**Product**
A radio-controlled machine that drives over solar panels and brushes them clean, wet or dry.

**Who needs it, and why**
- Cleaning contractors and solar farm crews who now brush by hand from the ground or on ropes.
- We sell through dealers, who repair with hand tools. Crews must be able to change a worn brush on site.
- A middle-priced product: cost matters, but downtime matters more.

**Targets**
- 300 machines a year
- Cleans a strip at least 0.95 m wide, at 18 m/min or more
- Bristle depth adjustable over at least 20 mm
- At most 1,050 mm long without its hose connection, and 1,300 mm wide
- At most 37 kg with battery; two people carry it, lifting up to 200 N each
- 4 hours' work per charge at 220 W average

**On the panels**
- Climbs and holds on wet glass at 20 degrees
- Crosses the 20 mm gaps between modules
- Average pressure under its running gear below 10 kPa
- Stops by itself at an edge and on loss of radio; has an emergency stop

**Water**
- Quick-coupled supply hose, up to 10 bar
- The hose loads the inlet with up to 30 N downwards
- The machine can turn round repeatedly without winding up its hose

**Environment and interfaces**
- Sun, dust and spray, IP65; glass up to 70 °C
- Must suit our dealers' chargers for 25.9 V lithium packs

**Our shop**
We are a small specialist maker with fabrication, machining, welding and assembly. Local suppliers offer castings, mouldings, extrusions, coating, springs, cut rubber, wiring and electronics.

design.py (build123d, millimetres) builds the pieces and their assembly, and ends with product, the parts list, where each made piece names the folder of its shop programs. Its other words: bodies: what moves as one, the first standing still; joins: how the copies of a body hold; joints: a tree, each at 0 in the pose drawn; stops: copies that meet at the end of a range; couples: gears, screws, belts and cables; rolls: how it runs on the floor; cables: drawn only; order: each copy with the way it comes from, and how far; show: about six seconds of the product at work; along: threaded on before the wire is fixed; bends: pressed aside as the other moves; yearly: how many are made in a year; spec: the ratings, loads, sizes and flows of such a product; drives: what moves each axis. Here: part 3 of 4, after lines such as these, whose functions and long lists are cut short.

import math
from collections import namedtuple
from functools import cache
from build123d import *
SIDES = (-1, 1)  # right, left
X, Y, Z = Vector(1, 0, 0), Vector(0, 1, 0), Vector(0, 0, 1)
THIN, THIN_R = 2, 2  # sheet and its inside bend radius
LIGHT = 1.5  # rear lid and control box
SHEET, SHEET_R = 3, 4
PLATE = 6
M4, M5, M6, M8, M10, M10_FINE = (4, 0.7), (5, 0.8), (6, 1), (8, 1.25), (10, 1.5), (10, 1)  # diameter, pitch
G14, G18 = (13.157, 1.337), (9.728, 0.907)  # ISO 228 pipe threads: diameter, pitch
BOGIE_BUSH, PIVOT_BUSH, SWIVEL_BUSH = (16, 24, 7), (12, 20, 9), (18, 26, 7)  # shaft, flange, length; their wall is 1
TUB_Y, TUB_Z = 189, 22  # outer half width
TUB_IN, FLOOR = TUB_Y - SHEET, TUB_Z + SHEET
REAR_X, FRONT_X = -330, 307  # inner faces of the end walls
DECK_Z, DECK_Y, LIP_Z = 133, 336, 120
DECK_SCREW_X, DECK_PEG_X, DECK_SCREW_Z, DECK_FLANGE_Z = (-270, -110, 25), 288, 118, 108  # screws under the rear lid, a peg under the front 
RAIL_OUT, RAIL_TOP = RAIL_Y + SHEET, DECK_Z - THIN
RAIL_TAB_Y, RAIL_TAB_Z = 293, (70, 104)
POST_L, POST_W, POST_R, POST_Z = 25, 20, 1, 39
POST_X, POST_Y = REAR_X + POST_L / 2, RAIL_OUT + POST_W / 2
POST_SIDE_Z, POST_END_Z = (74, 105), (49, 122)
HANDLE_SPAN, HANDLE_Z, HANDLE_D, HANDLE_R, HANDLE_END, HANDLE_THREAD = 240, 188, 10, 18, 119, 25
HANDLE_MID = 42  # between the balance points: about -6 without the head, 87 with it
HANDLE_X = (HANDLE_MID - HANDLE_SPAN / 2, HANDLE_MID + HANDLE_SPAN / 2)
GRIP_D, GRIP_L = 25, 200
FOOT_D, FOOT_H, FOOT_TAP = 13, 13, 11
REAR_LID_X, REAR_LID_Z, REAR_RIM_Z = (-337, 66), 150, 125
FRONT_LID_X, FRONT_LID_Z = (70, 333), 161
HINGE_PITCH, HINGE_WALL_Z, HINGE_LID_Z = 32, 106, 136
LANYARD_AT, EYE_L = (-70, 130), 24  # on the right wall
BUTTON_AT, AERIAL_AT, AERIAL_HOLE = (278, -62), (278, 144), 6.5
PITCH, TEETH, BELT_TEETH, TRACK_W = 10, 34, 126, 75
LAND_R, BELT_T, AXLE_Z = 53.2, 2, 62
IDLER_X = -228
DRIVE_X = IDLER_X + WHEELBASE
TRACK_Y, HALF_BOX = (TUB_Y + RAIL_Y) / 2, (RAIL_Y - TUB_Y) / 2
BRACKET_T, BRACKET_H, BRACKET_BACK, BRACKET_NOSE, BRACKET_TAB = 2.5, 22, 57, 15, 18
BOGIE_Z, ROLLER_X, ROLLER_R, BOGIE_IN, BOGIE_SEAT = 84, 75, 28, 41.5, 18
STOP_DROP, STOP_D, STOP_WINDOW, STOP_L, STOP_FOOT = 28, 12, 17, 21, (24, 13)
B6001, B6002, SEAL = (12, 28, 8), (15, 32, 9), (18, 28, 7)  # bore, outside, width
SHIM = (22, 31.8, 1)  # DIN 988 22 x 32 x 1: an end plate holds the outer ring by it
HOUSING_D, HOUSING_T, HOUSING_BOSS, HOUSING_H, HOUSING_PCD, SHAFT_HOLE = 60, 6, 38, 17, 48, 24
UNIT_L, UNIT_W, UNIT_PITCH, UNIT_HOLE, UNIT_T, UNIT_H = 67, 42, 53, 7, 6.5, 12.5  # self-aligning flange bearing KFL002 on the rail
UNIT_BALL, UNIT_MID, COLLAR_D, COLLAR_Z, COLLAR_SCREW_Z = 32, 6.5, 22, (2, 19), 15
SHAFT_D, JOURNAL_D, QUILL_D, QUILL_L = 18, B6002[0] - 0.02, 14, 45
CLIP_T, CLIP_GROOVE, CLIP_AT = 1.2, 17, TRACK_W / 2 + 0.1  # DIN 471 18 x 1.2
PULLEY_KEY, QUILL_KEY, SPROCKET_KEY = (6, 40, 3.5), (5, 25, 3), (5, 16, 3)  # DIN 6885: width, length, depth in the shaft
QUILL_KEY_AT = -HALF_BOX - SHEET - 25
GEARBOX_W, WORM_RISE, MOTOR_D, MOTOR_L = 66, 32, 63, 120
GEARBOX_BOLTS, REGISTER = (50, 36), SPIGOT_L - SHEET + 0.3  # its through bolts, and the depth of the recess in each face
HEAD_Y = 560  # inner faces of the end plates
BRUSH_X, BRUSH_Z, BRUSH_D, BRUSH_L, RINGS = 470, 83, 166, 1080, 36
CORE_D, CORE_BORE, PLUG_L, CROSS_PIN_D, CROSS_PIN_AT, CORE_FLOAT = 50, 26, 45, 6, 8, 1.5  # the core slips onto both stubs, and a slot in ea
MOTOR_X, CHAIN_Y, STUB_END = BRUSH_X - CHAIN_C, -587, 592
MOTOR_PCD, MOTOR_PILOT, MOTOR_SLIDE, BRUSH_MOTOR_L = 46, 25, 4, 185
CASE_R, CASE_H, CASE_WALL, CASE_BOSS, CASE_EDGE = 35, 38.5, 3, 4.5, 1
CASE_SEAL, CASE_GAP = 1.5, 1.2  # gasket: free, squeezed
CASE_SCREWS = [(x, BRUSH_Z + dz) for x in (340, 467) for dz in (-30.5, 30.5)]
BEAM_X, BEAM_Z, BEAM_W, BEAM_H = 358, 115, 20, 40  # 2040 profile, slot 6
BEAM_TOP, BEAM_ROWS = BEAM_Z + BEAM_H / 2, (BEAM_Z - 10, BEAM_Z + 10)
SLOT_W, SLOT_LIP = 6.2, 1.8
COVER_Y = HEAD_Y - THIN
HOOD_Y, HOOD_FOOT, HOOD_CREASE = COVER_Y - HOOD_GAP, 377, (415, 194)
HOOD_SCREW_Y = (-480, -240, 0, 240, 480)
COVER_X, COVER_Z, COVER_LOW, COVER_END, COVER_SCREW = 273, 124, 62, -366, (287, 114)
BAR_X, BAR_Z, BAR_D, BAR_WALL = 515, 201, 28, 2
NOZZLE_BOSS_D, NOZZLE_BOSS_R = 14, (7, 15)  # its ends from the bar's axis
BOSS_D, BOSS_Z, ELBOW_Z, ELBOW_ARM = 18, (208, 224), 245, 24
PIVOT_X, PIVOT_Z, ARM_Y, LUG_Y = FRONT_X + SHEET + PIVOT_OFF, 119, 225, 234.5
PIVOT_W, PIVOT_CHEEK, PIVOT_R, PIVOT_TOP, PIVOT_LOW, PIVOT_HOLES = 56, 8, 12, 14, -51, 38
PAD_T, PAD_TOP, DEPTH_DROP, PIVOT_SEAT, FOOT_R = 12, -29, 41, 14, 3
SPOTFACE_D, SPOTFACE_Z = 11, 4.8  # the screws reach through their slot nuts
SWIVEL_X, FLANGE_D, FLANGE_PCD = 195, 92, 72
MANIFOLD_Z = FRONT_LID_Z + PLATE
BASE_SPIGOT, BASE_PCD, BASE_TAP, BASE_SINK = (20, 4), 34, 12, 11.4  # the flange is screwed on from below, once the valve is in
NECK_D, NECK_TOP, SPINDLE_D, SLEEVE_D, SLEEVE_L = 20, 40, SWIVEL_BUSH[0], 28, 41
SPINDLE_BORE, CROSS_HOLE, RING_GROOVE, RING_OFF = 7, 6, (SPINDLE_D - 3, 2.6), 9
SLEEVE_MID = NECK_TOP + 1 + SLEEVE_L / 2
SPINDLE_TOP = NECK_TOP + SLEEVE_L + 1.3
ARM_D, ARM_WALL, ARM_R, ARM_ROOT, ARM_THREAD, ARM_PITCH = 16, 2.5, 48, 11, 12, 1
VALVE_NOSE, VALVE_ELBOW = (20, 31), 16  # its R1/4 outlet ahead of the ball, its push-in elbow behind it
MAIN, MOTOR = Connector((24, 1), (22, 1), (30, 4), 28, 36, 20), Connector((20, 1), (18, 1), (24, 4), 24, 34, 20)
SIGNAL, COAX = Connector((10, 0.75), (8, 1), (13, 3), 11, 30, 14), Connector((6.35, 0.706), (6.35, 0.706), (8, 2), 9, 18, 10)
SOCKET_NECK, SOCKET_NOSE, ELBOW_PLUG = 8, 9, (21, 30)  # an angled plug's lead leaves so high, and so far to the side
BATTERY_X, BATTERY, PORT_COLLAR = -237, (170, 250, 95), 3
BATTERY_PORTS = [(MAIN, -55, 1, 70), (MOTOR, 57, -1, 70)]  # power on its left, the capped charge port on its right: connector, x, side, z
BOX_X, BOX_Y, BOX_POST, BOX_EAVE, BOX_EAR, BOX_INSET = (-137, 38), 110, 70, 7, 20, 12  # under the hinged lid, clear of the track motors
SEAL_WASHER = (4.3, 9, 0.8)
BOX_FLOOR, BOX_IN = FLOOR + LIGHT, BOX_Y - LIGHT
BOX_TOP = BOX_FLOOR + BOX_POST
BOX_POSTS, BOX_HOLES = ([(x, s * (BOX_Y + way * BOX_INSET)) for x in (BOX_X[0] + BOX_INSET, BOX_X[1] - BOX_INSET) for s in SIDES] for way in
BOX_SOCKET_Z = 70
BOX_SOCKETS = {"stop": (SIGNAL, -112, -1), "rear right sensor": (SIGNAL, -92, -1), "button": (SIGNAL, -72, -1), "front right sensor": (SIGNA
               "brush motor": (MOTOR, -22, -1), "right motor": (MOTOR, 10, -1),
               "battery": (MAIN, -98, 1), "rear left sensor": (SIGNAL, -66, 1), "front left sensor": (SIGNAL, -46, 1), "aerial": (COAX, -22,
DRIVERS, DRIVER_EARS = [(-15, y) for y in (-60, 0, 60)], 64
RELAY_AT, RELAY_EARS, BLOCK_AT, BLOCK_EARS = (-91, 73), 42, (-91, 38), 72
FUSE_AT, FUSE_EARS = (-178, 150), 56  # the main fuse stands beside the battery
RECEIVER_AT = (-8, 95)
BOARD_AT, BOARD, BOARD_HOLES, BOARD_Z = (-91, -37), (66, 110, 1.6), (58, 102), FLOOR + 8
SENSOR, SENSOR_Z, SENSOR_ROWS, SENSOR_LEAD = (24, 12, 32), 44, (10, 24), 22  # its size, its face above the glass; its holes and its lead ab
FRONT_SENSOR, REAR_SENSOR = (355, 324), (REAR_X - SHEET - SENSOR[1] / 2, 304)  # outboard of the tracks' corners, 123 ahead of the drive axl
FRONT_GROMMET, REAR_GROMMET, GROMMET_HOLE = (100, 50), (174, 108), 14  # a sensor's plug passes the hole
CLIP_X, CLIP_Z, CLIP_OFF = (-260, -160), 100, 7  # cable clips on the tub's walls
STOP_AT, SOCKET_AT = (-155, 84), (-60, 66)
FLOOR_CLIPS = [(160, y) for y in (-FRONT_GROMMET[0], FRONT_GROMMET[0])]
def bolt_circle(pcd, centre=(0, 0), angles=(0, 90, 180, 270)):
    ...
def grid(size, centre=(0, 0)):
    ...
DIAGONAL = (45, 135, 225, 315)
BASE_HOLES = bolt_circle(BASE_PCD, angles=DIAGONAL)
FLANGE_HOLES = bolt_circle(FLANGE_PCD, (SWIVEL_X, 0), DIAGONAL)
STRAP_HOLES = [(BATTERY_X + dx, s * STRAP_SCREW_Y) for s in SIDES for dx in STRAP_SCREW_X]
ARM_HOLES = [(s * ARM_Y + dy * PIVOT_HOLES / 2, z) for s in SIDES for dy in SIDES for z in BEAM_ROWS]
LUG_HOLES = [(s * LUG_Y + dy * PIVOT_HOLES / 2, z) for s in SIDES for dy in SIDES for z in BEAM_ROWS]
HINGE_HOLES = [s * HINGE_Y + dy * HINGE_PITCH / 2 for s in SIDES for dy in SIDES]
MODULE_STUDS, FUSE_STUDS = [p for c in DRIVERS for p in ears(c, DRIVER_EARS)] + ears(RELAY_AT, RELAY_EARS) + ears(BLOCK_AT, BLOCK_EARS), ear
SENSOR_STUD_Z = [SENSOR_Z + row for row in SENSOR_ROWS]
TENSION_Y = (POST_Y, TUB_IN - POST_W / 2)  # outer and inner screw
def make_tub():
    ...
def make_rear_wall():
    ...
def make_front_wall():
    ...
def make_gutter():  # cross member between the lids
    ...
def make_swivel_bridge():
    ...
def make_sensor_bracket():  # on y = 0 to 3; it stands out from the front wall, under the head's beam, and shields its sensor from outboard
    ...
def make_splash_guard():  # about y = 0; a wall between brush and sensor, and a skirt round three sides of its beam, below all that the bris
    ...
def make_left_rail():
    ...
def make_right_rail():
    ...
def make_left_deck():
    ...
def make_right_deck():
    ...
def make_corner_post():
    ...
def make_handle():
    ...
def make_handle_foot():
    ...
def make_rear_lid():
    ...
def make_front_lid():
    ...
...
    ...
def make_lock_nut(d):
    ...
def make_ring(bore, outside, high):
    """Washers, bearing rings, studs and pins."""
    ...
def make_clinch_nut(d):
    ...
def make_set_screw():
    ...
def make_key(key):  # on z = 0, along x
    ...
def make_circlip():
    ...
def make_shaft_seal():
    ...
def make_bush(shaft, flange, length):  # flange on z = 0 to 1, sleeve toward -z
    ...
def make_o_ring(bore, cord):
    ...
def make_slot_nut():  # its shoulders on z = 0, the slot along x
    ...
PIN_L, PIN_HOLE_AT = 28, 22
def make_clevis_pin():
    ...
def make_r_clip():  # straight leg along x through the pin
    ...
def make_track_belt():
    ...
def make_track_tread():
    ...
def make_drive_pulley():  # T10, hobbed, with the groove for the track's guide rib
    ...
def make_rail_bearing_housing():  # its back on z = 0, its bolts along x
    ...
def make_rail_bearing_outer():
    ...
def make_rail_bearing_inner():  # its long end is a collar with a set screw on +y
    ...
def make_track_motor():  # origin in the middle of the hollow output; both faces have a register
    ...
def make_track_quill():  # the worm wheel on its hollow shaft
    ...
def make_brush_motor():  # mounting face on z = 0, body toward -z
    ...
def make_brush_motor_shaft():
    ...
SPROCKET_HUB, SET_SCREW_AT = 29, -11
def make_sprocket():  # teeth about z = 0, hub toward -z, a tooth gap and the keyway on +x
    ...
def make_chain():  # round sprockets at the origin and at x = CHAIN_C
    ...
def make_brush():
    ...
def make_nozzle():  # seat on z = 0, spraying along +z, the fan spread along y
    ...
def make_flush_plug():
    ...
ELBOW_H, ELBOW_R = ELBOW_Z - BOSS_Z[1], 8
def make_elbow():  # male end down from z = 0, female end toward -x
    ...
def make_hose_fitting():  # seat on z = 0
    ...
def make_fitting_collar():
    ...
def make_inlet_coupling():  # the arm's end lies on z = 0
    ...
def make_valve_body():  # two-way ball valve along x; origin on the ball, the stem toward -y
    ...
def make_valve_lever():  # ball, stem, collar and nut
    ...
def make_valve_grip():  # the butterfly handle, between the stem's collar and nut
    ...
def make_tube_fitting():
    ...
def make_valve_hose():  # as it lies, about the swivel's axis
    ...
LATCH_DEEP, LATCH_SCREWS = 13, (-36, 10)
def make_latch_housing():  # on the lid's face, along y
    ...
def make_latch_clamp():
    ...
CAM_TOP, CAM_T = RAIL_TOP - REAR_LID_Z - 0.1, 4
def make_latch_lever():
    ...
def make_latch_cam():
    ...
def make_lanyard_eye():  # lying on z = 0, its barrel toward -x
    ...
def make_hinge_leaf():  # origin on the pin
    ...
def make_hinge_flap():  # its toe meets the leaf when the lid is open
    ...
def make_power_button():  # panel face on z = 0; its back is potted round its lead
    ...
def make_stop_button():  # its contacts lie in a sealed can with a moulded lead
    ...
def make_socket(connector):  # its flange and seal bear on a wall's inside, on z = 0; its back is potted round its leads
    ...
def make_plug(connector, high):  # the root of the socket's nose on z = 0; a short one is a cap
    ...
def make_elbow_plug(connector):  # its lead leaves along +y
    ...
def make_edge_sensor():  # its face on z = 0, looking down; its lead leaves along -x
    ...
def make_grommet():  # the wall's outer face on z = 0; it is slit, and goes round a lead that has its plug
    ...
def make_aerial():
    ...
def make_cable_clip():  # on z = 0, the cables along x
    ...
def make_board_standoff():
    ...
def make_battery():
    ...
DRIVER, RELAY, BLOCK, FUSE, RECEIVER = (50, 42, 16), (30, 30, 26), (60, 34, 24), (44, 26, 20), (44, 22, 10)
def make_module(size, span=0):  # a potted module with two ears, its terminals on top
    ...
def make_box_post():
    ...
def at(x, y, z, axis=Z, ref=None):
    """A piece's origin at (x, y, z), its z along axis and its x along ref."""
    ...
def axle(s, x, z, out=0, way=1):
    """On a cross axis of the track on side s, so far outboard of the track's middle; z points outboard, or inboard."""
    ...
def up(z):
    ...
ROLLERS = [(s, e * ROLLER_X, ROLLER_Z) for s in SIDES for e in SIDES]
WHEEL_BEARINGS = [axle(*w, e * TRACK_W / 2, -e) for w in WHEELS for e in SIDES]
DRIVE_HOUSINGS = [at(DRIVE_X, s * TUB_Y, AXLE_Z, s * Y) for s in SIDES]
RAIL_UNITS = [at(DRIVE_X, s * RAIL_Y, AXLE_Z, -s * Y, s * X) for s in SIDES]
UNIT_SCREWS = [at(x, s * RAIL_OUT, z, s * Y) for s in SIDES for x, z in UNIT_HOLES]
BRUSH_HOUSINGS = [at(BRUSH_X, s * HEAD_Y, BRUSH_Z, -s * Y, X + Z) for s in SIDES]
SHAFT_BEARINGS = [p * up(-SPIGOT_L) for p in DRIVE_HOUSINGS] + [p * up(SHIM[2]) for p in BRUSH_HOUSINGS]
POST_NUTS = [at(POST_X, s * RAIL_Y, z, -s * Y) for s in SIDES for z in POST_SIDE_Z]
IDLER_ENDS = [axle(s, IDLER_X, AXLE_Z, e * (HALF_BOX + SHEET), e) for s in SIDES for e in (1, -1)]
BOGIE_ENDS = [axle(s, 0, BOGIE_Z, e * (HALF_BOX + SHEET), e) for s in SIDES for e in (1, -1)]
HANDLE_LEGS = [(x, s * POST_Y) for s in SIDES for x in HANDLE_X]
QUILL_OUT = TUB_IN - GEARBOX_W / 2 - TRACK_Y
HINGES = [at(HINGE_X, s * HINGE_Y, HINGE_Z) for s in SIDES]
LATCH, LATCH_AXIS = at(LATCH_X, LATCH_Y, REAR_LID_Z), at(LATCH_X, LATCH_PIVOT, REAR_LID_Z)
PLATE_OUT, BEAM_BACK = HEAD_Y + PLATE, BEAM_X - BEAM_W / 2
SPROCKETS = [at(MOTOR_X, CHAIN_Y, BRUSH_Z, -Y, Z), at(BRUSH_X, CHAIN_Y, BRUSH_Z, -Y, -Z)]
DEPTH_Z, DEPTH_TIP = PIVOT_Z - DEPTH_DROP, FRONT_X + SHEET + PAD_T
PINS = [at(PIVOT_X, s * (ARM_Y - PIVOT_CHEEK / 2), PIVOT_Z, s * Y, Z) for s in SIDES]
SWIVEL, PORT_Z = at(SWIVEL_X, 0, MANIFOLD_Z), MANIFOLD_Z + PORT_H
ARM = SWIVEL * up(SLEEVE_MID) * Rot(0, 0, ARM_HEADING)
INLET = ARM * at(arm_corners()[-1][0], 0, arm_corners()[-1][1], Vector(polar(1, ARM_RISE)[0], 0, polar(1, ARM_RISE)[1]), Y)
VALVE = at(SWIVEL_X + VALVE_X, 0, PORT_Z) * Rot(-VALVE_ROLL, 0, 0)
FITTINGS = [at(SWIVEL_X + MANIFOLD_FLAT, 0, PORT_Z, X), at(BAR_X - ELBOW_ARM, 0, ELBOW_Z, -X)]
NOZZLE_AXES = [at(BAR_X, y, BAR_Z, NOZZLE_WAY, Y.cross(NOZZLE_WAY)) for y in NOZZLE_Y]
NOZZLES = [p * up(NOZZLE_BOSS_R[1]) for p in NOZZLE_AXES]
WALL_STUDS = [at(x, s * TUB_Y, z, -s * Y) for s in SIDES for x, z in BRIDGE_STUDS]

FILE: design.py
LANYARD_STUD, CLAMP_SCREWS = at(LANYARD_AT[0], -TUB_Y, LANYARD_AT[1], Y), [LATCH * at(0, y, -LATCH_DEEP - 1.5, -Z) for y in LATCH_SCREWS]
EYES = [LANYARD_STUD * up(SHEET), CLAMP_SCREWS[0]]
BATTERY_NOSES = [at(BATTERY_X + x, s * (BATTERY[1] / 2 + PORT_COLLAR), BATTERY_Z + z, s * Y, Z) for _, x, s, z in BATTERY_PORTS]
SOCKETS = {c: [at(x, s * BOX_IN, BOX_SOCKET_Z, s * Y) for kind, x, s in BOX_SOCKETS.values() if kind == c] for c in (MAIN, MOTOR, SIGNAL, COAX)}
HEAD_SOCKET = at(FRONT_X, *SOCKET_AT, X)
BATTERY_PLUGS = [BATTERY_NOSES[0], SOCKETS[MAIN][0] * at(0, 0, SOCKET_NECK, Z, Y)]
SENSORS = [at(REAR_SENSOR[0], s * REAR_SENSOR[1], SENSOR_Z, Z, s * Y) for s in SIDES] + [at(FRONT_SENSOR[0], s * FRONT_SENSOR[1], SENSOR_Z) for s in SIDES]
BRACKET_Y = FRONT_SENSOR[1] + (SENSOR[1] + SHEET) / 2
SENSOR_STUDS = ([at(REAR_X, s * REAR_SENSOR[1], z, -X) for s in SIDES for z in SENSOR_STUD_Z]
                + [at(FRONT_SENSOR[0], s * (BRACKET_Y + SHEET / 2), z, -s * Y) for s in SIDES for z in SENSOR_STUD_Z])
GROMMETS = [at(x, s * y, z, way) for x, (y, z), way in ((REAR_X - SHEET, REAR_GROMMET, -X), (FRONT_X + SHEET, FRONT_GROMMET, X)) for s in SIDES]
STOP, BUTTON = at(REAR_X - SHEET, *STOP_AT, -X), at(*BUTTON_AT, FRONT_LID_Z)
FLIP, WASHER_M6, WIDE_M6 = Rot(180, 0, 0), (6.4, 12, 1.6), (6.4, 18, 1.6)

if __name__ == "__main__":
    assembly = Compound(children=[
        Location() * make_tub(),  # Tub-1
        Location() * make_rear_wall(),  # Rear wall-1
        Location() * make_front_wall(),  # Front wall-1
        Location() * make_gutter(),  # Gutter-1
        *[at(0, s * BRACKET_Y - SHEET / 2, 0) * make_sensor_bracket() for s in SIDES],  # Sensor bracket
        *[at(0, s * FRONT_SENSOR[1], 0) * make_splash_guard() for s in SIDES],  # Splash guard
        Location() * make_swivel_bridge(),  # Swivel bridge-1
        *[p * make_ring(0, 5, 12) for p in (*WALL_STUDS, LANYARD_STUD)],  # Wall stud
        *[p * up(SHEET + THIN) * make_lock_nut(5) for p in WALL_STUDS],  # Bridge nut
        Location() * make_right_rail(),  # Right rail-1
        Location() * make_left_rail(),  # Left rail-1
        Location() * make_right_deck(),  # Right deck-1
        Location() * make_left_deck(),  # Left deck-1
        *[at(POST_X, s * POST_Y, 0) * make_corner_post() for s in SIDES],  # Corner post
        *[at(POST_X, s * DECK_Y, z, s * Y) * make_screw("ISO7380", 6, 35) for s in SIDES for z in POST_SIDE_Z],  # Post side screw
        *[at(REAR_X - SHEET, s * POST_Y, z, -X) * make_screw("ISO7380", 6, 35) for s in SIDES for z in POST_END_Z],  # Post end screw
        *[p * make_ring(*WASHER_M6) for p in POST_NUTS],  # Post washer
        *[p * up(WASHER_M6[2]) * make_lock_nut(6) for p in POST_NUTS],  # Post nut
        *[at(FRONT_X - SHEET, s * RAIL_TAB_Y, z, -X) * make_clinch_nut(6) for s in SIDES for z in RAIL_TAB_Z],  # Rail nut
        *[at(FRONT_X + SHEET, s * RAIL_TAB_Y, z, X) * make_screw("ISO7380", 6, 12) for s in SIDES for z in RAIL_TAB_Z],  # Rail screw
        *[at(x, s * (TUB_Y + THIN), DECK_SCREW_Z, s * Y) * make_clinch_nut(5) for s in SIDES for x in DECK_SCREW_X],  # Deck nut
        *[at(x, s * TUB_IN, DECK_SCREW_Z, -s * Y) * make_screw("ISO7380", 5, 10) for s in SIDES for x in DECK_SCREW_X],  # Deck screw
        *[at(DECK_PEG_X, s * TUB_IN, DECK_SCREW_Z, s * Y) * make_ring(0, 5, 10) for s in SIDES],  # Deck peg
        *[at(HANDLE_MID - GRIP_L / 2, s * POST_Y, HANDLE_Z, X) * make_ring(HANDLE_D, GRIP_D, GRIP_L) for s in SIDES],  # Handle grip
        *[at(0, s * POST_Y, 0) * make_handle() for s in SIDES],  # Handle
        *[at(*p, DECK_Z) * make_handle_foot() for p in HANDLE_LEGS],  # Handle foot
        *[at(*p, RAIL_TOP - SHEET, -Z) * make_lock_nut(6) for p in HANDLE_LEGS],  # Handle nut

        *[at(DRIVE_X, s * (TRACK_Y + QUILL_OUT), AXLE_Z) * make_track_motor() for s in SIDES],  # Track motor
        *[axle(s, DRIVE_X, AXLE_Z, QUILL_OUT) * make_track_quill() for s in SIDES],  # Track motor output
        *[axle(s, DRIVE_X, AXLE_Z) * make_drive_shaft() for s in SIDES],  # Drive shaft
        *[axle(s, DRIVE_X, AXLE_Z) * make_drive_pulley() for s in SIDES],  # Drive pulley
        *[at(DRIVE_X + SHAFT_D / 2 - PULLEY_KEY[2], s * TRACK_Y, AXLE_Z, X, Y) * make_key(PULLEY_KEY) for s in SIDES],  # Pulley key
        *[at(DRIVE_X + QUILL_D / 2 - QUILL_KEY[2], s * (TRACK_Y + QUILL_KEY_AT), AXLE_Z, X, Y) * make_key(QUILL_KEY) for s in SIDES],  # Motor key

        *[axle(s, DRIVE_X, AXLE_Z, e * (CLIP_AT + 0.05), e) * make_circlip() for s in SIDES for e in SIDES],  # Circlip
        *[p * make_drive_housing() for p in DRIVE_HOUSINGS],  # Drive housing
        *[p * make_bearing_housing() for p in BRUSH_HOUSINGS],  # Bearing housing
        *[p * make_ring(*SHIM) for p in BRUSH_HOUSINGS],  # Bearing shim
        *[p * make_ring(B6002[0], 20.4, B6002[2]) for p in SHAFT_BEARINGS],  # Shaft bearing inner
        *[p * make_ring(20.6, *B6002[1:]) for p in SHAFT_BEARINGS],  # Shaft bearing outer
        *[p * up(B6002[2]) * make_shaft_seal() for p in SHAFT_BEARINGS],  # Shaft seal
        *[p * at(*h, -SHEET - GEARBOX_W, -Z) * make_screw("ISO4762", 5, 80) for p in DRIVE_HOUSINGS for h in grid(GEARBOX_BOLTS)],  # Gearbox screw
        *[p * make_rail_bearing_housing() for p in RAIL_UNITS],  # Rail bearing housing
        *[p * make_rail_bearing_outer() for p in RAIL_UNITS],  # Rail bearing outer
        *[p * make_rail_bearing_inner() for p in RAIL_UNITS],  # Rail bearing inner
        *[p * at(0, JOURNAL_D / 2 + 5, COLLAR_SCREW_Z, Y) * make_set_screw() for p in RAIL_UNITS],  # Collar screw
        *[p * make_ring(*WIDE_M6) for p in UNIT_SCREWS],  # Rail housing washer
        *[p * up(WIDE_M6[2]) * make_screw("ISO7380", 6, 20) for p in UNIT_SCREWS],  # Rail housing screw
        *[p * up(-SHEET - UNIT_T) * FLIP * make_lock_nut(6) for p in UNIT_SCREWS],  # Rail housing nut
        *[axle(s, IDLER_X, AXLE_Z) * make_idler() for s in SIDES],  # Idler
        *[axle(s, IDLER_X, AXLE_Z) * make_idler_axle() for s in SIDES],  # Idler axle
        *[axle(s, IDLER_X, AXLE_Z, e * TRACK_W / 2, e) * make_idler_spacer() for s in SIDES for e in SIDES],  # Idler spacer
        *[p * make_tension_bracket() for p in IDLER_ENDS],  # Tension bracket
        *[p * at(BRACKET_T - BRACKET_BACK, 0, POST_W / 2, X, Y) * make_nut(6, 10, 5.2) for p in IDLER_ENDS],  # Bracket nut
        *[p * up(BRACKET_T) * make_lock_nut(8) for p in IDLER_ENDS],  # Idler nut
        *[at(REAR_X - SHEET, s * y, AXLE_Z, -X) * make_bolt(6, 70) for s in SIDES for y in TENSION_Y],  # Tension screw
        *[at(REAR_X + behind + 0.1, s * y, AXLE_Z, X) * make_lock_nut(6) for s in SIDES for y, behind in zip(TENSION_Y, (POST_L, 0))],  # Tension nut
        *[p * make_ring(B6001[0], 17.1, B6001[2]) for p in WHEEL_BEARINGS],  # Wheel bearing inner
        *[p * make_ring(17.3, *B6001[1:]) for p in WHEEL_BEARINGS],  # Wheel bearing outer
        *[axle(*r) * make_roller() for r in ROLLERS],  # Roller
        *[axle(*r) * make_roller_axle() for r in ROLLERS],  # Roller axle
        *[axle(*r, e * TRACK_W / 2, e) * make_roller_spacer() for r in ROLLERS for e in SIDES],  # Roller spacer
        *[axle(*r, e * (BOGIE_IN + PLATE), e) * make_screw("ISO7380", 6, 16) for r in ROLLERS for e in SIDES],  # Roller screw
        *[at(0, s * (TRACK_Y + e * (BOGIE_IN + PLATE / 2)) + PLATE / 2, BOGIE_Z, -Y) * make_bogie_plate() for s in SIDES for e in SIDES],  # Bogie plate
        *[axle(s, 0, BOGIE_Z, e * BOGIE_IN, -e) * make_bush(*BOGIE_BUSH) for s in SIDES for e in SIDES],  # Bogie bush
        *[axle(s, 0, BOGIE_Z) * make_bogie_axle() for s in SIDES],  # Bogie axle
        *[p * make_ring(10.5, 30, 2.5) for p in BOGIE_ENDS],  # Bogie washer
        *[p * up(2.5) * make_lock_nut(10) for p in BOGIE_ENDS],  # Bogie nut
        *[at(0, s * TUB_Y, BOGIE_Z - STOP_DROP, s * Y) * make_stop_pin() for s in SIDES],  # Stop pin
        *[at(0, s * TUB_IN, BOGIE_Z - STOP_DROP, -s * Y) * make_screw("ISO7380", 6, 16) for s in SIDES],  # Stop pin screw
        *[at(0, s * TRACK_Y, 0) * make_track_belt() for s in SIDES],  # Track belt
        *[at(0, s * TRACK_Y, 0) * make_track_tread() for s in SIDES],  # Track tread

        at(BEAM_X, 0, BEAM_Z) * make_head_beam(),  # Head beam-1
        at(0, -PLATE_OUT, 0) * make_drive_plate(),  # Drive plate-1
        at(0, HEAD_Y, 0) * make_idle_plate(),  # Idle plate-1
        *[at(BEAM_X, s * PLATE_OUT, z, s * Y) * make_screw("ISO4762", 6, 20) for s in SIDES for z in BEAM_ROWS],  # Beam screw
        *[p * Pos(*h, HOUSING_T) * make_screw("ISO4762", 5, 12) for p in BRUSH_HOUSINGS for h in bolt_circle(HOUSING_PCD)],  # Brush housing screw
        at(BRUSH_X, 0, BRUSH_Z, -Y, -Z) * make_brush(),  # Brush-1
        at(BRUSH_X, -BRUSH_L / 2, BRUSH_Z, -Y, -Z) * make_drive_stub(),  # Drive stub-1
        at(BRUSH_X, BRUSH_L / 2, BRUSH_Z, Y, -Z) * make_idle_stub(),  # Idle stub-1
        *[at(BRUSH_X, s * (BRUSH_L / 2 - CROSS_PIN_AT), BRUSH_Z - CORE_D / 2) * make_ring(3.6, CROSS_PIN_D, CORE_D) for s in SIDES],  # Cross pin
        at(MOTOR_X, -HEAD_Y, BRUSH_Z, -Y) * make_brush_motor(),  # Brush motor-1
        at(MOTOR_X, -HEAD_Y, BRUSH_Z, -Y, Z) * make_brush_motor_shaft(),  # Brush motor shaft-1
        *[at(x, -PLATE_OUT, z, -Y) * make_ring(5.3, 10, 1) for x, z in MOTOR_HOLES],  # Motor washer
        *[at(x, -PLATE_OUT - 1, z, -Y) * make_bolt(5, 16) for x, z in MOTOR_HOLES],  # Motor screw
        *[p * make_sprocket() for p in SPROCKETS],  # Sprocket
        *[p * at(B6002[0] / 2 - SPROCKET_KEY[2], 0, STUB_END - 12 + CHAIN_Y, X) * make_key(SPROCKET_KEY) for p in SPROCKETS],  # Sprocket key
        *[p * at(SPROCKET_HUB / 2, 0, SET_SCREW_AT, X) * make_set_screw() for p in SPROCKETS],  # Set screw
        at(MOTOR_X, CHAIN_Y, BRUSH_Z, -Y) * make_chain(),  # Chain-1
        at(MOTOR_X, -PLATE_OUT, BRUSH_Z, -Y) * make_case_gasket(),  # Case gasket-1
        at(MOTOR_X, -PLATE_OUT - CASE_GAP, BRUSH_Z, -Y) * make_chain_case(),  # Chain case-1
        *[at(x, -PLATE_OUT - CASE_GAP - CASE_H, z, -Y) * make_screw("ISO7380", 4, 45) for x, z in CASE_SCREWS],  # Case screw
        Location() * make_hood(),  # Hood-1
        *[at(0, y, 0) * make_hood_cheek() for y in (-HOOD_Y - THIN, HOOD_Y)],  # Hood cheek
        at(BAR_X, 0, BAR_Z) * make_spray_bar(),  # Spray bar-1
        *[at(BAR_X, s * HOOD_Y, BAR_Z, -s * Y) * make_bar_end() for s in SIDES],  # Bar end
        *[at(BAR_X, s * HOOD_Y, BAR_Z, s * Y) * make_flush_plug() for s in SIDES],  # Flush plug
        at(BAR_X, 0, BOSS_Z[0]) * make_feed_boss(),  # Feed boss-1
        at(BAR_X, 0, BOSS_Z[1]) * make_elbow(),  # Feed elbow-1
        *[p * up(NOZZLE_BOSS_R[0]) * make_nozzle_boss() for p in NOZZLE_AXES],  # Nozzle boss
        *[p * make_nozzle() for p in NOZZLES],  # Nozzle
        *[at(BEAM_X, y, BEAM_TOP - SLOT_LIP, Z, Y) * make_slot_nut() for y in HOOD_SCREW_Y],  # Hood slot nut
        *[at(BEAM_X, y, BEAM_TOP + THIN) * make_ring(5.3, 10, 1) for y in HOOD_SCREW_Y],  # Hood washer
        *[at(BEAM_X, y, BEAM_TOP + THIN + 1) * make_screw("ISO7380", 5, 8) for y in HOOD_SCREW_Y],  # Hood screw
        at(COVER_SCREW[0], -COVER_Y, COVER_SCREW[1], Y) * make_clinch_nut(5),  # Cover nut-1
        at(COVER_SCREW[0], -PLATE_OUT, COVER_SCREW[1], -Y) * make_screw("ISO4762", 5, 12),  # Cover screw-1
        *[at(FRONT_X + SHEET, s * ARM_Y, PIVOT_Z, X) * make_pivot_bracket() for s in SIDES],  # Pivot bracket
        *[at(BEAM_BACK, s * LUG_Y, PIVOT_Z, -X) * make_pivot_bracket() for s in SIDES],  # Pivot bracket
        *[at(PIVOT_X, s * (y + PIVOT_CHEEK / 2), PIVOT_Z, s * Y) * make_bush(*PIVOT_BUSH) for y in (ARM_Y, LUG_Y) for s in SIDES],  # Pivot bush
        *[at(FRONT_X, *p, -X) * make_clinch_nut(5) for p in ARM_HOLES],  # Arm nut
        *[at(FRONT_X + SHEET + SPOTFACE_Z, *p, X) * make_screw("ISO7380", 5, 10) for p in ARM_HOLES],  # Arm screw
        *[at(BEAM_BACK + SLOT_LIP, *p, -X, Y) * make_slot_nut() for p in LUG_HOLES],  # Lug slot nut
        *[at(BEAM_BACK - SPOTFACE_Z, *p, -X) * make_screw("ISO7380", 5, 10) for p in LUG_HOLES],  # Lug screw
        *[p * make_clevis_pin() for p in PINS],  # Head pin
        *[p * up(LUG_Y - ARM_Y + PIVOT_CHEEK + 1) * make_ring(13, 20, 2) for p in PINS],  # Pin washer
        *[at(*(p * up(PIN_HOLE_AT)).position, Y, -Z) * make_r_clip() for p in PINS],  # Pin clip
        *[at(DEPTH_TIP + 35, s * LUG_Y, DEPTH_Z, X) * make_bolt(8, 35) for s in SIDES],  # Depth screw
        *[at(BEAM_BACK, s * LUG_Y, DEPTH_Z, X) * make_nut(8, 13, 4) for s in SIDES],  # Depth nut

        Location() * make_front_lid(),  # Front lid-1
        up(FRONT_LID_Z - THIN) * make_front_gasket(),  # Front gasket-1
        at(SWIVEL_X, 0, FRONT_LID_Z) * make_swivel_flange(),  # Swivel flange-1
        *[at(*p, MANIFOLD_Z) * make_screw("ISO7380", 6, 16) for p in FLANGE_HOLES],  # Flange screw
        *[at(*p, FRONT_LID_Z - 2 * THIN, -Z) * make_clinch_nut(6) for p in FLANGE_HOLES],  # Flange nut
        SWIVEL * make_swivel_spindle(),  # Swivel spindle-1
        *[SWIVEL * at(*p, (BASE_SINK - 2.24 * M5[0]) / 2 - PLATE, -Z) * make_sunk_screw(5, 16) for p in BASE_HOLES],  # Base screw
        *[SWIVEL * up(SLEEVE_MID + s * RING_OFF) * make_o_ring(RING_GROOVE[0], 2) for s in SIDES],  # Swivel O ring
        ARM * make_swivel_sleeve(),  # Swivel sleeve-1
        *[ARM * at(0, 0, s * SLEEVE_L / 2, s * Z) * make_bush(*SWIVEL_BUSH) for s in SIDES],  # Swivel bush
        SWIVEL * up(SPINDLE_TOP) * make_ring(10.2, 15.9, 1),  # Cap seal-1
        SWIVEL * up(SPINDLE_TOP + 1) * make_swivel_cap(),  # Swivel cap-1
        ARM * make_hose_arm(),  # Hose arm-1
        INLET * make_inlet_coupling(),  # Inlet coupling-1
        VALVE * make_valve_body(),  # Valve body-1
        VALVE * make_valve_lever(),  # Valve lever-1
        VALVE * make_valve_grip(),  # Valve grip-1
        SWIVEL * Location(FEED_PORT) * make_tube_fitting(),  # Tube fitting-1
        SWIVEL * make_valve_hose(),  # Valve hose-1
        *[p * make_hose_fitting() for p in FITTINGS],  # Hose fitting
        *[p * make_fitting_collar() for p in FITTINGS],  # Fitting collar
        BUTTON * make_power_button(),  # Power button-1
        STOP * make_stop_button(),  # Stop button-1
        *[p * up(-t) * FLIP * make_nut(22, 26, 4) for p, t in ((BUTTON, THIN), (STOP, SHEET))],  # Button nut
        at(*AERIAL_AT, FRONT_LID_Z) * make_aerial(),  # Aerial-1
        at(*AERIAL_AT, FRONT_LID_Z - THIN, -Z) * make_nut(COAX.panel[0], *COAX.nut),  # Aerial nut-1

        Location() * make_rear_lid(),  # Rear lid-1
        up(REAR_LID_Z - LIGHT) * make_rear_gasket(),  # Rear gasket-1
        *[p * make_hinge_leaf() for p in HINGES],  # Hinge leaf
        *[p * make_hinge_flap() for p in HINGES],  # Hinge flap
        *[at(REAR_X, y, HINGE_WALL_Z, X) * make_clinch_nut(4) for y in HINGE_HOLES],  # Leaf nut
        *[at(REAR_X - SHEET - 2, y, HINGE_WALL_Z, -X) * make_screw("ISO7380", 4, 8) for y in HINGE_HOLES],  # Leaf screw
        *[at(REAR_LID_X[0] + LIGHT, y, HINGE_LID_Z, -X) * make_ring(0, 4, 10) for y in HINGE_HOLES],  # Flap stud
        *[at(REAR_LID_X[0] - 2, y, HINGE_LID_Z, -X) * make_lock_nut(4) for y in HINGE_HOLES],  # Flap nut
        LATCH * make_latch_housing(),  # Latch housing-1
        LATCH * make_latch_clamp(),  # Latch clamp-1
        *[p * make_screw("ISO7380", 4, 8) for p in (CLAMP_SCREWS[0] * up(THIN), CLAMP_SCREWS[1])],  # Latch screw
        LATCH_AXIS * make_latch_lever(),  # Latch lever-1
        LATCH_AXIS * make_latch_cam(),  # Latch cam-1
        LATCH_AXIS * at(0, 0, CAM_TOP - CAM_T, -Z) * make_screw("ISO7380", 4, 8),  # Latch screw-3
        *[p * make_lanyard_eye() for p in EYES],  # Lanyard eye
        EYES[0] * up(THIN) * make_lock_nut(5),  # Lanyard nut-1

        Location() * make_battery_tray(),  # Battery tray-1
        at(BATTERY_X, 0, BATTERY_Z) * make_battery(),  # Battery-1
        *[p * make_elbow_plug(MAIN) for p in BATTERY_PLUGS],  # Battery plug
        BATTERY_NOSES[1] * make_plug(MOTOR, 16),  # Socket cap-1
        Location() * make_battery_strap(),  # Battery strap-1
        at(BATTERY_X, 0, BATTERY_TOP + STRAP_PAD) * make_battery_pad(),  # Battery pad-1
        *[at(*p, TUB_Z, -Z) * make_clinch_nut(5) for p in STRAP_HOLES],  # Strap nut
        *[at(*p, BATTERY_Z + THIN) * make_screw("ISO4762", 5, 10) for p in STRAP_HOLES],  # Strap screw
        Location() * make_control_box(),  # Control box-1
        at(0, -BOX_Y, 0) * make_box_right(),  # Box right-1
        at(0, BOX_IN, 0) * make_box_left(),  # Box left-1
        Location() * make_box_lid(),  # Box lid-1
        up(BOX_TOP) * make_box_gasket(),  # Box gasket-1
        *[at(*p, FLOOR) * make_ring(0, 4, 10) for p in BOX_POSTS],  # Box stud
        *[at(*p, BOX_FLOOR) * make_box_post() for p in BOX_POSTS],  # Box post
        *[at(*p, BOX_TOP + LIGHT) * make_ring(*SEAL_WASHER) for p in BOX_POSTS],  # Sealing washer
        *[at(*p, BOX_TOP + LIGHT + SEAL_WASHER[2]) * make_screw("ISO7380", 4, 10) for p in BOX_POSTS],  # Box lid screw
        *[at(*p, TUB_Z, -Z) * make_clinch_nut(5) for p in BOX_HOLES],  # Box nut
        *[at(*p, BOX_FLOOR) * make_screw("ISO4762", 5, 8) for p in BOX_HOLES],  # Box floor screw
        SOCKETS[MAIN][0] * make_socket(MAIN),  # Battery socket-1
        SOCKETS[MAIN][0] * up(LIGHT) * make_nut(MAIN.panel[0], *MAIN.nut),  # Battery socket nut-1
        *[p * make_socket(MOTOR) for p in (*SOCKETS[MOTOR], HEAD_SOCKET)],  # Socket
        *[p * make_nut(MOTOR.panel[0], *MOTOR.nut) for p in (*[p * up(LIGHT) for p in SOCKETS[MOTOR]], HEAD_SOCKET * up(SHEET))],  # Socket nut
        *[p * up(SOCKET_NECK) * make_plug(MOTOR, MOTOR.length) for p in SOCKETS[MOTOR]],  # Motor plug
        HEAD_SOCKET * up(SOCKET_NECK) * make_elbow_plug(MOTOR),  # Head plug-1
        *[p * make_socket(SIGNAL) for p in SOCKETS[SIGNAL]],  # Signal socket
        *[p * up(LIGHT) * make_nut(SIGNAL.panel[0], *SIGNAL.nut) for p in SOCKETS[SIGNAL]],  # Signal socket nut
        *[p * up(SOCKET_NECK) * make_plug(SIGNAL, SIGNAL.length) for p in SOCKETS[SIGNAL]],  # Signal plug
        SOCKETS[COAX][0] * make_socket(COAX),  # Aerial socket-1
        SOCKETS[COAX][0] * up(LIGHT) * make_nut(COAX.panel[0], *COAX.nut),  # Aerial nut-2
        SOCKETS[COAX][0] * up(SOCKET_NECK) * make_plug(COAX, COAX.length),  # Aerial plug-1
        *[at(*p, FLOOR) * make_ring(0, 4, 10) for p in MODULE_STUDS],  # Module stud
        *[at(*p, BOX_FLOOR + 2) * make_lock_nut(4) for p in MODULE_STUDS],  # Module nut
        *[at(*p, BOX_FLOOR) * make_module(DRIVER, DRIVER_EARS) for p in DRIVERS],  # Motor driver
        at(*RELAY_AT, BOX_FLOOR) * make_module(RELAY, RELAY_EARS),  # Contactor-1
        at(*BLOCK_AT, BOX_FLOOR) * make_module(BLOCK, BLOCK_EARS),  # Fuse block-1
        at(*FUSE_AT, FLOOR) * make_module(FUSE, FUSE_EARS),  # Fuse holder-1
        *[at(*p, TUB_Z) * make_ring(0, 4, 12) for p in FUSE_STUDS],  # Fuse stud
        *[at(*p, FLOOR + 2) * make_lock_nut(4) for p in FUSE_STUDS],  # Fuse nut
        at(*RECEIVER_AT, BOX_FLOOR) * make_module(RECEIVER),  # Receiver-1
        at(*BOARD_AT, BOARD_Z) * make_controller_board(),  # Controller board-1
        *[at(*p, FLOOR) * make_board_standoff() for p in grid(BOARD_HOLES, BOARD_AT)],  # Board standoff
        *[at(*p, BOARD_Z + BOARD[2]) * make_screw("ISO7045", 3, 6) for p in grid(BOARD_HOLES, BOARD_AT)],  # Board screw
        *[p * make_edge_sensor() for p in SENSORS],  # Edge sensor
        *[p * make_ring(0, 4, 22) for p in SENSOR_STUDS],  # Sensor stud
        *[p * up(SHEET + SENSOR[1]) * make_lock_nut(4) for p in SENSOR_STUDS],  # Sensor nut
        *[p * make_grommet() for p in GROMMETS],  # Grommet
        *[at(x, s * TUB_IN, CLIP_Z, -s * Y) * make_cable_clip() for s in SIDES for x in CLIP_X],  # Cable clip
        *[at(*p, FLOOR) * make_cable_clip() for p in FLOOR_CLIPS],  # Cable clip
    ])


# ---------------------------------------------------------------- product

def n(name, *numbers):
    return [f"{name}-{k}" for k in numbers]


def every(name, count):
    return n(name, *range(1, count + 1))


def share(name, k, each=1):
    """The k-th set (from 0) of so many copies each."""
    return n(name, *range(k * each + 1, (k + 1) * each + 1))


def thread(male, size, a, b):
    return {"male": male, "d": size[0], "pitch": size[1], "from": list(a), "to": list(b)}


def along_z(male, size, z0, z1, x=0, y=0):
    return thread(male, size, (x, y, z0), (x, y, z1))


def socket_threads(connector):
    return along_z(True, connector.panel, 0, SOCKET_NECK), along_z(True, connector.coupling, SOCKET_NECK, SOCKET_NECK + SOCKET_NOSE)


def plug_thread(connector):
    return along_z(False, connector.coupling, 1, SOCKET_NOSE)


def nut_thread(connector):
    return along_z(False, connector.panel, 0, connector.nut[1])


def unit(name, material, finish, grams, *threads, **more):
    return {"bought": name, "material": material, "finish": finish, "grams": grams, **({"threads": list(threads)} if threads else {}), **more}


SHEET_ALU, BAR_ALU, STAINLESS, FREE_STAINLESS = "aluminium 5052-H32", "aluminium 6061-T6", "stainless steel 304", "stainless steel 303"
SILVER, YELLOW = "#c3c6c9 paint", "#ffc400 paint"
MADE = [
    (SHEET_ALU, SILVER, ["Tub", "Rear wall", "Front wall", "Gutter", "Sensor bracket", "Splash guard", "Right rail", "Left rail", "Right deck", "Left deck", "Drive plate", "Idle plate", "Hood", "Hood cheek"]),
    (SHEET_ALU, YELLOW, ["Rear lid", "Front lid"]),
    (SHEET_ALU, "aluminium", ["Swivel bridge", "Bogie plate", "Battery tray", "Battery strap", "Control box", "Box right", "Box left", "Box lid"]),
    (BAR_ALU, SILVER, ["Corner post", "Chain case", "Spray bar", "Bar end", "Feed boss", "Nozzle boss"]),
    (BAR_ALU, "aluminium", ["Drive housing", "Bearing housing", "Pivot bracket", "Idler spacer", "Roller spacer", "Stop pin"]),
    ("aluminium 6063-T6", "aluminium", ["Head beam"]),
    (STAINLESS, "stainless steel", ["Handle", "Tension bracket", "Swivel flange", "Swivel spindle", "Swivel sleeve", "Hose arm"]),
    (FREE_STAINLESS, "stainless steel", ["Handle foot", "Idler axle", "Bogie axle", "Roller axle", "Drive shaft", "Drive stub", "Idle stub", "Swivel cap"]),
    ("acetal (POM)", "black plastic", ["Idler", "Roller"]),
    ("foam", "black foam", ["Rear gasket", "Front gasket", "Box gasket", "Battery pad"]),
    ("rubber EPDM", "black rubber", ["Case gasket"]),
    ("FR4", "green", ["Controller board"]),
]
STANDARD = {  # screws without a lock nut go in with medium threadlocker, pipe threads and the swivel's flange with sealant; no join says so
    "ISO7380 M6x35": ["Post side screw", "Post end screw"], "ISO7380 M6x20": ["Rail housing screw"], "ISO7380 M6x16": ["Roller screw", "Stop pin screw", "Flange screw"], "ISO7380 M6x12": ["Rail screw"],
    "ISO4017 M5x16": ["Motor screw"], "ISO7380 M5x10": ["Deck screw", "Arm screw", "Lug screw"], "ISO7380 M5x8": ["Hood screw"], "ISO10642 M5x16": ["Base screw"],
    "ISO7380 M4x45": ["Case screw"], "ISO7380 M4x10": ["Box lid screw"], "ISO7380 M4x8": ["Leaf screw", "Latch screw"],
    "ISO4762 M6x20": ["Beam screw"], "ISO4762 M5x80": ["Gearbox screw"], "ISO4762 M5x12": ["Brush housing screw", "Cover screw"], "ISO4762 M5x10": ["Strap screw"], "ISO4762 M5x8": ["Box floor screw"],
    "ISO7045 M3x6": ["Board screw"], "ISO4026 M5x5": ["Set screw", "Collar screw"], "ISO4017 M6x70": ["Tension screw"], "ISO4017 M8x35": ["Depth screw"], "ISO4035 M8": ["Depth nut"], "ISO4032 M6": ["Bracket nut"],
    "ISO10511 M4": ["Flap nut", "Module nut", "Fuse nut", "Sensor nut"], "ISO7040 M5": ["Bridge nut", "Lanyard nut"], "ISO7040 M6": ["Handle nut", "Tension nut", "Post nut", "Rail housing nut"],
    "ISO7040 M8": ["Idler nut"], "ISO7040 M10": ["Bogie nut"], "ISO7089 M5": ["Hood washer", "Motor washer"], "ISO7089 M6": ["Post washer"],
    "STUD M4x10": ["Flap stud", "Module stud", "Box stud"], "STUD M4x12": ["Fuse stud"], "STUD M4x22": ["Sensor stud"], "STUD M5x10": ["Deck peg"], "STUD M5x12": ["Wall stud"],
    "CLINCH M4": ["Leaf nut"], "CLINCH M5": ["Deck nut", "Cover nut", "Arm nut", "Strap nut", "Box nut"], "CLINCH M6": ["Rail nut", "Flange nut"],
    "BEARING 6001": ["Wheel bearing inner", "Wheel bearing outer"], "BEARING 6002": ["Shaft bearing inner", "Shaft bearing outer"],  # the 2RS type, sealed on both sides, with C3 clearance
}
TRACK_MOTOR = "worm gear motor 24 V 120 W, 40:1 self-locking, 65 rpm, 9 N m, hollow shaft 14, Hall sensor, IP65"
BRUSH_MOTOR = "planetary gear motor 24 V 150 W, 12:1, 250 rpm, 4.8 N m, shaft 15, Hall sensor, thermal switch 120 C in the winding, IP65"
TRACK = "timing belt T10, 75 wide, endless, 1260 long, with guide rib and ribbed rubber tread"
RAIL_UNIT = "oval flanged bearing unit KFL002, self-aligning, shaft 15, bolts 53 apart, sealed stainless insert"
COCK, LOCK, STOP_HINGE = "two-way ball valve, quarter turn, R1/4 male and swivel push-in elbow 8 mm, PN16, brass, green butterfly handle", "flush lever cabinet latch 116 x 24, chrome", "stop hinge 50, cranked, 110 degrees, stainless"
PUSH_IN = "push-in water fitting G1/4, 12 mm tube, straight, 10 bar"
SLOT_NUT = unit("sliding T-slot nut M5 for 20 series profile, slot 6", STAINLESS, "stainless steel", 2.3, along_z(False, M5, 1, -4))
BOUGHT = {
    "Handle grip": unit("slit foam grip 10 x 25, 200 long, firm closed-cell EPDM, self-adhesive", "foam", "black foam", 20, flexible=True),
    "Track motor": unit(TRACK_MOTOR, "steel", "dark grey paint", 2050),
    "Track motor output": unit(TRACK_MOTOR, "steel", "steel", 260),
    "Track belt": unit(TRACK, "TPU", "#efe3c4 plastic", 440, flexible=True),
    "Track tread": unit(TRACK, "rubber NR", "#b3160f rubber", 560, flexible=True),
    "Drive pulley": unit("self-tracking timing pulley T10, 34 teeth, 75 wide, guide groove K10, bore 18 H7, keyway 6, anodised aluminium", BAR_ALU, "aluminium", 715),

    "Rail bearing housing": unit(RAIL_UNIT, "zinc", "grey steel", 55), "Rail bearing outer": unit(RAIL_UNIT, "stainless steel 420", "stainless steel", 22),
    "Rail bearing inner": unit(RAIL_UNIT, "stainless steel 420", "stainless steel", 26, thread(False, M5, (0, COLLAR_D / 2, COLLAR_SCREW_Z), (0, B6002[0] / 2, COLLAR_SCREW_Z))),
    "Rail housing washer": unit("large washer ISO 7093 M6 x 18, stainless", STAINLESS, "stainless steel", 2.8),
    "Pulley key": unit("parallel key DIN6885 A 6 x 6 x 40, stainless", STAINLESS, "stainless steel", 11),
    "Motor key": unit("parallel key DIN6885 A 5 x 5 x 25, steel C45", "steel C45", "bright steel", 4.7),
    "Sprocket key": unit("parallel key DIN6885 A 5 x 5 x 16, steel C45", "steel C45", "bright steel", 2.9),
    "Circlip": unit("shaft circlip DIN 471 18 x 1.2, groove 17 x 1.3, stainless", "stainless spring steel 301", "stainless steel", 1.1, flexible=True),
    "Shaft seal": unit("rotary shaft seal 18 x 28 x 7, type A, nbr", "rubber NBR", "black rubber", 5.5),
    "Bearing shim": unit("shim washer DIN 988 22 x 32 x 1, stainless", STAINLESS, "stainless steel", 3.3),
    **{f"{name} bush": unit(f"flanged plain bush {d} x {d + 2} x {length}, flange {flange}, acetal, bore E10 once pressed in", "acetal (POM)", "dark grey plastic", 0.9)
       for name, (d, flange, length) in (("Bogie", BOGIE_BUSH), ("Pivot", PIVOT_BUSH), ("Swivel", SWIVEL_BUSH))},
    "Bogie washer": unit("large washer ISO 7093 M10 x 30, stainless", STAINLESS, "stainless steel", 12),
    "Pin washer": unit("small washer ISO 7092 M12 x 20, stainless", STAINLESS, "stainless steel", 2.9),
    "Brush": unit("roller brush 166 x 1080, soft black PA6 bristles on a glass-filled PP core 50 x 26, ends bored H9 with a 6.2 drive slot", "PA6", "#0c0c0e rubber", 2500),
    "Cross pin": unit("slotted spring pin ISO 8752 6 x 50, stainless", "stainless spring steel 301", "stainless steel", 6.6),
    "Brush motor": unit(BRUSH_MOTOR, "steel", "black paint", 1750, *[along_z(False, M5, 0, -12, *p) for p in bolt_circle(MOTOR_PCD, angles=DIAGONAL)]),
    "Brush motor shaft": unit(BRUSH_MOTOR, "steel", "steel", 100),
    "Sprocket": unit("sprocket 06B-1, 13 teeth, bore 15, keyway 5", "steel C45", "steel", 100, thread(False, M5, (SPROCKET_HUB / 2, 0, SET_SCREW_AT), (9.8, 0, SET_SCREW_AT))),
    "Chain": unit("roller chain 06B-1, simplex, 46 pitches", "steel", "grey steel", 180),
    "Flush plug": unit("taper screw plug DIN906 R1/4, stainless, hexagon socket 7", STAINLESS, "dark grey steel", 8, along_z(True, G14, 0, -10)),
    "Feed elbow": unit("street elbow G1/4, male and female, brass", "brass CW617N", "brass", 48, along_z(True, G14, 0, -9), thread(False, G14, (-ELBOW_ARM, 0, ELBOW_H), (9 - ELBOW_ARM, 0, ELBOW_H))),
    "Nozzle": unit("flat fan nozzle G1/8, 65 degrees, 1.6 L/min at 3 bar, stainless", STAINLESS, "stainless steel", 10, along_z(True, G18, 0, -6)),
    "Hood slot nut": SLOT_NUT, "Lug slot nut": SLOT_NUT,
    "Head pin": unit("clevis pin ISO2341 B 12 x 28, 3.2 mm cross hole, stainless", STAINLESS, "stainless steel", 34),
    "Pin clip": unit("R-clip 2.5 mm, for 9 to 13 mm pin, DIN11024, stainless", "stainless spring steel 301", "stainless steel", 4, flexible=True),
    "Swivel O ring": {"bought": "ORING 15x2", "material": "rubber EPDM"}, "Sealing washer": {"bought": "NYLON M4"},
    "Cap seal": unit("sealing ring DIN 7603 A 10 x 16 x 1, copper", "copper", "copper", 1),
    "Inlet coupling": unit("quick coupling socket for water, brass, M16 x 1 female, 16 bar", "brass CW617N", "brass", 105, along_z(False, (ARM_D, ARM_PITCH), 0, -10)),
    "Valve body": unit(COCK, "brass CW617N", "brass", 80, thread(True, G14, *[x * X for x in VALVE_NOSE])),
    "Valve lever": unit(COCK, STAINLESS, "chrome", 15), "Valve grip": unit(COCK, "PVC", "#0a9a55 plastic", 3),
    "Tube fitting": unit("push-in water fitting R1/8, 8 mm tube, straight, 16 bar, nickel-plated brass", "brass CW617N", "nickel", 13, along_z(True, G18, 0, -7)),
    "Valve hose": unit("polyurethane water tube 8 x 5.5, natural, 10 bar, cut to 148", "TPU", "clear", 5, flexible=True),
    "Hose fitting": unit(PUSH_IN, "brass CW617N", "brass", 28, along_z(True, G14, 0, -7)), "Fitting collar": unit(PUSH_IN, "acetal (POM)", "#1d46e0 plastic", 1),
    "Power button": unit("latching push button 22 mm, 24 V 3 A, ring lamp, potted back with lead, IP67 front and back", STAINLESS, "dark grey steel", 35, along_z(True, (22, 1), 0, -18)),
    "Stop button": unit("emergency stop button 22 mm, 30 mm head, twist release, 2 NC, sealed contact can with lead, IP67 front and back", "PA6", "red plastic", 50, along_z(True, (22, 1), 0, -13)),
    "Button nut": unit("panel nut M22 x 1", "brass C360", "nickel", 6, along_z(False, (22, 1), 0, 4)),
    "Aerial": unit("folding aerial 2.4 GHz with SMA bulkhead and moulded coax lead, IP67", "TPE", "black plastic", 14, along_z(True, COAX.panel, 0, -12)),
    "Aerial nut": unit("SMA bulkhead nut 1/4-36", "brass C360", "brass", 0.5, nut_thread(COAX)),
    "Hinge leaf": unit(STOP_HINGE, STAINLESS, "stainless steel", 28), "Hinge flap": unit(STOP_HINGE, STAINLESS, "stainless steel", 24),
    "Latch housing": unit(LOCK, "zinc", "chrome", 110, *[along_z(False, M4, -LATCH_DEEP, 8 - LATCH_DEEP, 0, y) for y in LATCH_SCREWS]),
    "Latch lever": unit(LOCK, "zinc", "chrome", 40, along_z(False, M4, CAM_TOP - CAM_T, CAM_TOP - CAM_T + 10)),
    "Latch clamp": unit("clamp bracket for flush latch, stainless", STAINLESS, "stainless steel", 30), "Latch cam": unit("latch cam 54 x 4, square 6, stainless", STAINLESS, "stainless steel", 28),
    "Lanyard eye": unit("swaged eye M5 for 2 mm wire rope, stainless", STAINLESS, "stainless steel", 3),
    "Battery": unit("lithium-ion battery pack 25.9 V 35 Ah, 60 A, IP65, with protection board, thermistor and a charge port fused at 10 A", "ABS", "#2456a8 plastic", 5200,
                    *[thread(True, c.coupling, (x, s * (BATTERY[1] / 2 + PORT_COLLAR), z), (x, s * (BATTERY[1] / 2 + PORT_COLLAR + SOCKET_NOSE), z)) for c, x, s, z in BATTERY_PORTS]),
    "Cable clip": unit("self-adhesive cable clip 20 x 20, bundle 10, nylon", "PA6", "black plastic", 1.5),
    "Board standoff": unit("blind self-clinching standoff M3 x 8, stainless", STAINLESS, "stainless steel", 0.7, along_z(False, (3, 0.5), BOARD_Z - FLOOR, BOARD_Z - FLOOR - 5.5)),
    "Box post": unit("hexagon standoff M4 x 70, female both ends", "brass C360", "nickel", 23, along_z(False, M4, 0, 10), along_z(False, M4, BOX_POST, BOX_POST - 10)),
    "Motor driver": unit("H-bridge motor driver module 24 V, 15 A, 30 A peak, current limit, current output, Hall input, metal base", BAR_ALU, "black paint", 70),
    "Contactor": unit("power relay 24 V coil, 70 A, with ears", "PA6", "black plastic", 50),
    "Fuse holder": unit("sealed MIDI fuse holder with fuse 50 A, 32 V, IP67", "PA6", "black plastic", 35),
    "Fuse block": unit("split blade fuse block with minus bar, 100 A, 32 V, with three fuses 20 A and one 2 A", "PA6", "black plastic", 70),
    "Receiver": unit("radio receiver 2.4 GHz, 5 V, serial output with fail-safe", "ABS", "dark grey plastic", 12),
    "Edge sensor": unit("ultrasonic sensor 24 x 12 x 32, 20 to 150 mm, 24 V, NPN, with lead, IP67", "PBT-GF30", "black plastic", 15),
    "Grommet": unit("slit rubber grommet for a 14 mm hole, 3 mm panel, cable 4", "rubber EPDM", "black rubber", 1.4, flexible=True),
    "Battery socket": unit("sealed panel socket 24 mm, 2 poles, keyed, 24 V 60 A, potted leads, IP68", "PA6", "black plastic", 28, *socket_threads(MAIN)),
    "Battery socket nut": unit("panel nut M24 x 1, nylon", "PA6", "black plastic", 1.5, nut_thread(MAIN)),
    "Battery plug": unit("sealed angled cable plug 24 mm, 2 poles, keyed, 24 V 60 A, IP68", "PA6", "black plastic", 30, plug_thread(MAIN)),
    "Socket": unit("sealed panel socket 20 mm, 2 + 3 poles, keyed, 24 V 25 A, potted leads, IP68", "PA6", "black plastic", 16, *socket_threads(MOTOR)),
    "Socket nut": unit("panel nut M20 x 1, nylon", "PA6", "black plastic", 1, nut_thread(MOTOR)),
    "Motor plug": unit("sealed cable plug 20 mm, 2 + 3 poles, keyed, 24 V 25 A, IP68", "PA6", "black plastic", 16, plug_thread(MOTOR)),
    "Head plug": unit("sealed angled cable plug 20 mm, 2 + 3 poles, keyed, 24 V 25 A, IP68", "PA6", "black plastic", 18, plug_thread(MOTOR)),
    "Socket cap": unit("sealing cap for 20 mm socket", "PA6", "black plastic", 4, plug_thread(MOTOR)),
    "Signal socket": unit("M8 panel socket, 4 poles, keyed, 3 A, rear mounting, potted leads, IP67", "brass C360", "nickel", 8, *socket_threads(SIGNAL)),
    "Signal socket nut": unit("panel nut M10 x 0.75", "brass C360", "nickel", 1.6, nut_thread(SIGNAL)),
    "Signal plug": unit("M8 cable plug, 4 poles, keyed, 3 A, moulded, IP67", "TPU", "black plastic", 5, plug_thread(SIGNAL)),
    "Aerial socket": unit("SMA bulkhead socket with coax lead, IP67", "brass C360", "brass", 4, *socket_threads(COAX)),
    "Aerial plug": unit("SMA cable plug, IP67", "brass C360", "brass", 3, plug_thread(COAX)),
}
pieces = {name: {"folder": name.lower().replace(" ", "_"), "material": material, "finish": finish} for material, finish, names in MADE for name in names}
pieces |= {name: {"bought": size, "finish": "stainless steel", "material": "stainless steel 420" if size.startswith("BEARING") else STAINLESS} for size, names in STANDARD.items() for name in names} | BOUGHT
pieces["Handle"]["threads"] = [along_z(True, M6, HANDLE_END, HANDLE_END + HANDLE_THREAD, x) for x in HANDLE_X]
pieces["Pivot bracket"]["threads"] = [along_z(False, M8, 0, PAD_T, -DEPTH_DROP)]
pieces["Handle foot"]["threads"] = [along_z(False, M6, 0, FOOT_TAP)]
pieces["Swivel cap"]["threads"] = [along_z(True, M10_FINE, -2, -11)]
pieces["Swivel spindle"]["threads"] = [along_z(False, M10_FINE, SPINDLE_TOP, SPINDLE_TOP - CAP_TAP)]

bodies, joints, couples, stops, joins = {"chassis": []}, [], [], [], []


def joint(name, kind, on, copies, place, axis, **more):
    """A joint, and the body of the same name that it moves."""
    bodies[name] = copies
    joints.append({"name": name, "type": kind, "on": on, "moves": name, "at": list(place), "axis": list(axis), **more})


def join(kind, copies, others):
    """Each copy to one other, or to its own."""
    joins.extend([a, b, kind] for a, b in zip(copies, [others] * len(copies) if isinstance(others, str) else others))


def step(copies, way, travel, **more):
    return {"put": copies, "from": list(way), "travel": travel, **more}


def route(copies, *moves):
    return {"put": copies, "path": [list(m) for m in moves]}


def group(name, first, *steps):
    return {"group": name, "steps": [{"put": [first]}, *steps]}


def bearing(size, number):
    return [f"{size} bearing inner-{number}", f"{size} bearing outer-{number}"]


def wheel_group(name, wheel, shaft, k, out):
    return group(name, wheel, step(bearing("Wheel", 2 * k + 1), -out, 15), step([shaft], out, 160), step(bearing("Wheel", 2 * k + 2), out, 55))


def housing_group(name, k, out):
    """The k-th shaft bearing from the housing's mounting face, its seal from the boss, which looks along out."""
    return group(f"housing {k}", name, step(bearing("Shaft", k), -out, 15), step(n("Shaft seal", k), out, 12))


def on_side(name, connector, s):
    """The copies that belong to the control box's sockets of one kind on side s."""
    return n(name, *[k for k, p in enumerate(SOCKETS[connector], 1) if s * p.position.Y > 0])


join("weld", ["Rear wall-1", "Front wall-1", "Gutter-1"], "Tub-1")  # TIG, as all welds
join("weld", every("Sensor bracket", 2), "Front wall-1")
join("weld", every("Splash guard", 2), every("Sensor bracket", 2))  # on the outboard side, clear of the sensor
join("weld", ["Box right-1", "Box left-1"], "Control box-1")
order = [
    {"put": ["Tub-1"]}, step(["Gutter-1"], Z, 40), step(["Rear wall-1"], -X, 20), step(["Front wall-1"], X, 20), step(every("Sensor bracket", 2), X, 20), step(every("Splash guard", 2), X, 35),
    step(every("Arm nut", 8), -X, 8), step(every("Leaf nut", 4), X, 8), step(every("Strap nut", 4) + every("Box nut", 4) + every("Fuse stud", 2), -Z, 15),
    step(every("Sensor stud", 4), X, 25), step(n("Sensor stud", 5, 6), -Y, 25), step(n("Sensor stud", 7, 8), Y, 25),
    step(n("Wall stud", 1, 2, 5) + ["Deck peg-2"], -Y, 15), step(n("Wall stud", 3, 4) + ["Deck peg-1"], Y, 15),
]
for name, count, sheet in (("Arm nut", 8, "Front wall"), ("Leaf nut", 4, "Rear wall"), ("Strap nut", 4, "Tub"), ("Box nut", 4, "Tub"), ("Flange nut", 4, "Swivel bridge"), ("Cover nut", 1, "Hood"),
                           ("Flap stud", 4, "Rear lid"), ("Module stud", 10, "Control box"), ("Box stud", 4, "Control box"),
                           ("Sensor stud", 4, "Rear wall"), ("Board standoff", 4, "Control box"), ("Fuse stud", 2, "Tub"), ("Wall stud", 5, "Tub"), ("Deck peg", 2, "Tub")):
    join("press", every(name, count), sheet + "-1")  # self-clinching: the sheet flows into an undercut, with no interference
join("press", share("Sensor stud", 1, 4), n("Sensor bracket", 1, 1, 2, 2))
for name in ("Shaft bearing outer", "Shaft seal"):
    join("press", every(name, 4), every("Drive housing", 2) + every("Bearing housing", 2))
join("press", every("Shaft bearing inner", 4), every("Drive shaft", 2) + ["Drive stub-1", "Idle stub-1"])
join("press", every("Wheel bearing outer", 12), [c for c in every("Idler", 2) + every("Roller", 4) for _ in SIDES])
join("press", every("Wheel bearing inner", 12), [c for c in every("Idler axle", 2) + every("Roller axle", 4) for _ in SIDES])
join("press", every("Bogie bush", 4), every("Bogie plate", 4))
join("press", every("Pivot bush", 4), every("Pivot bracket", 4))
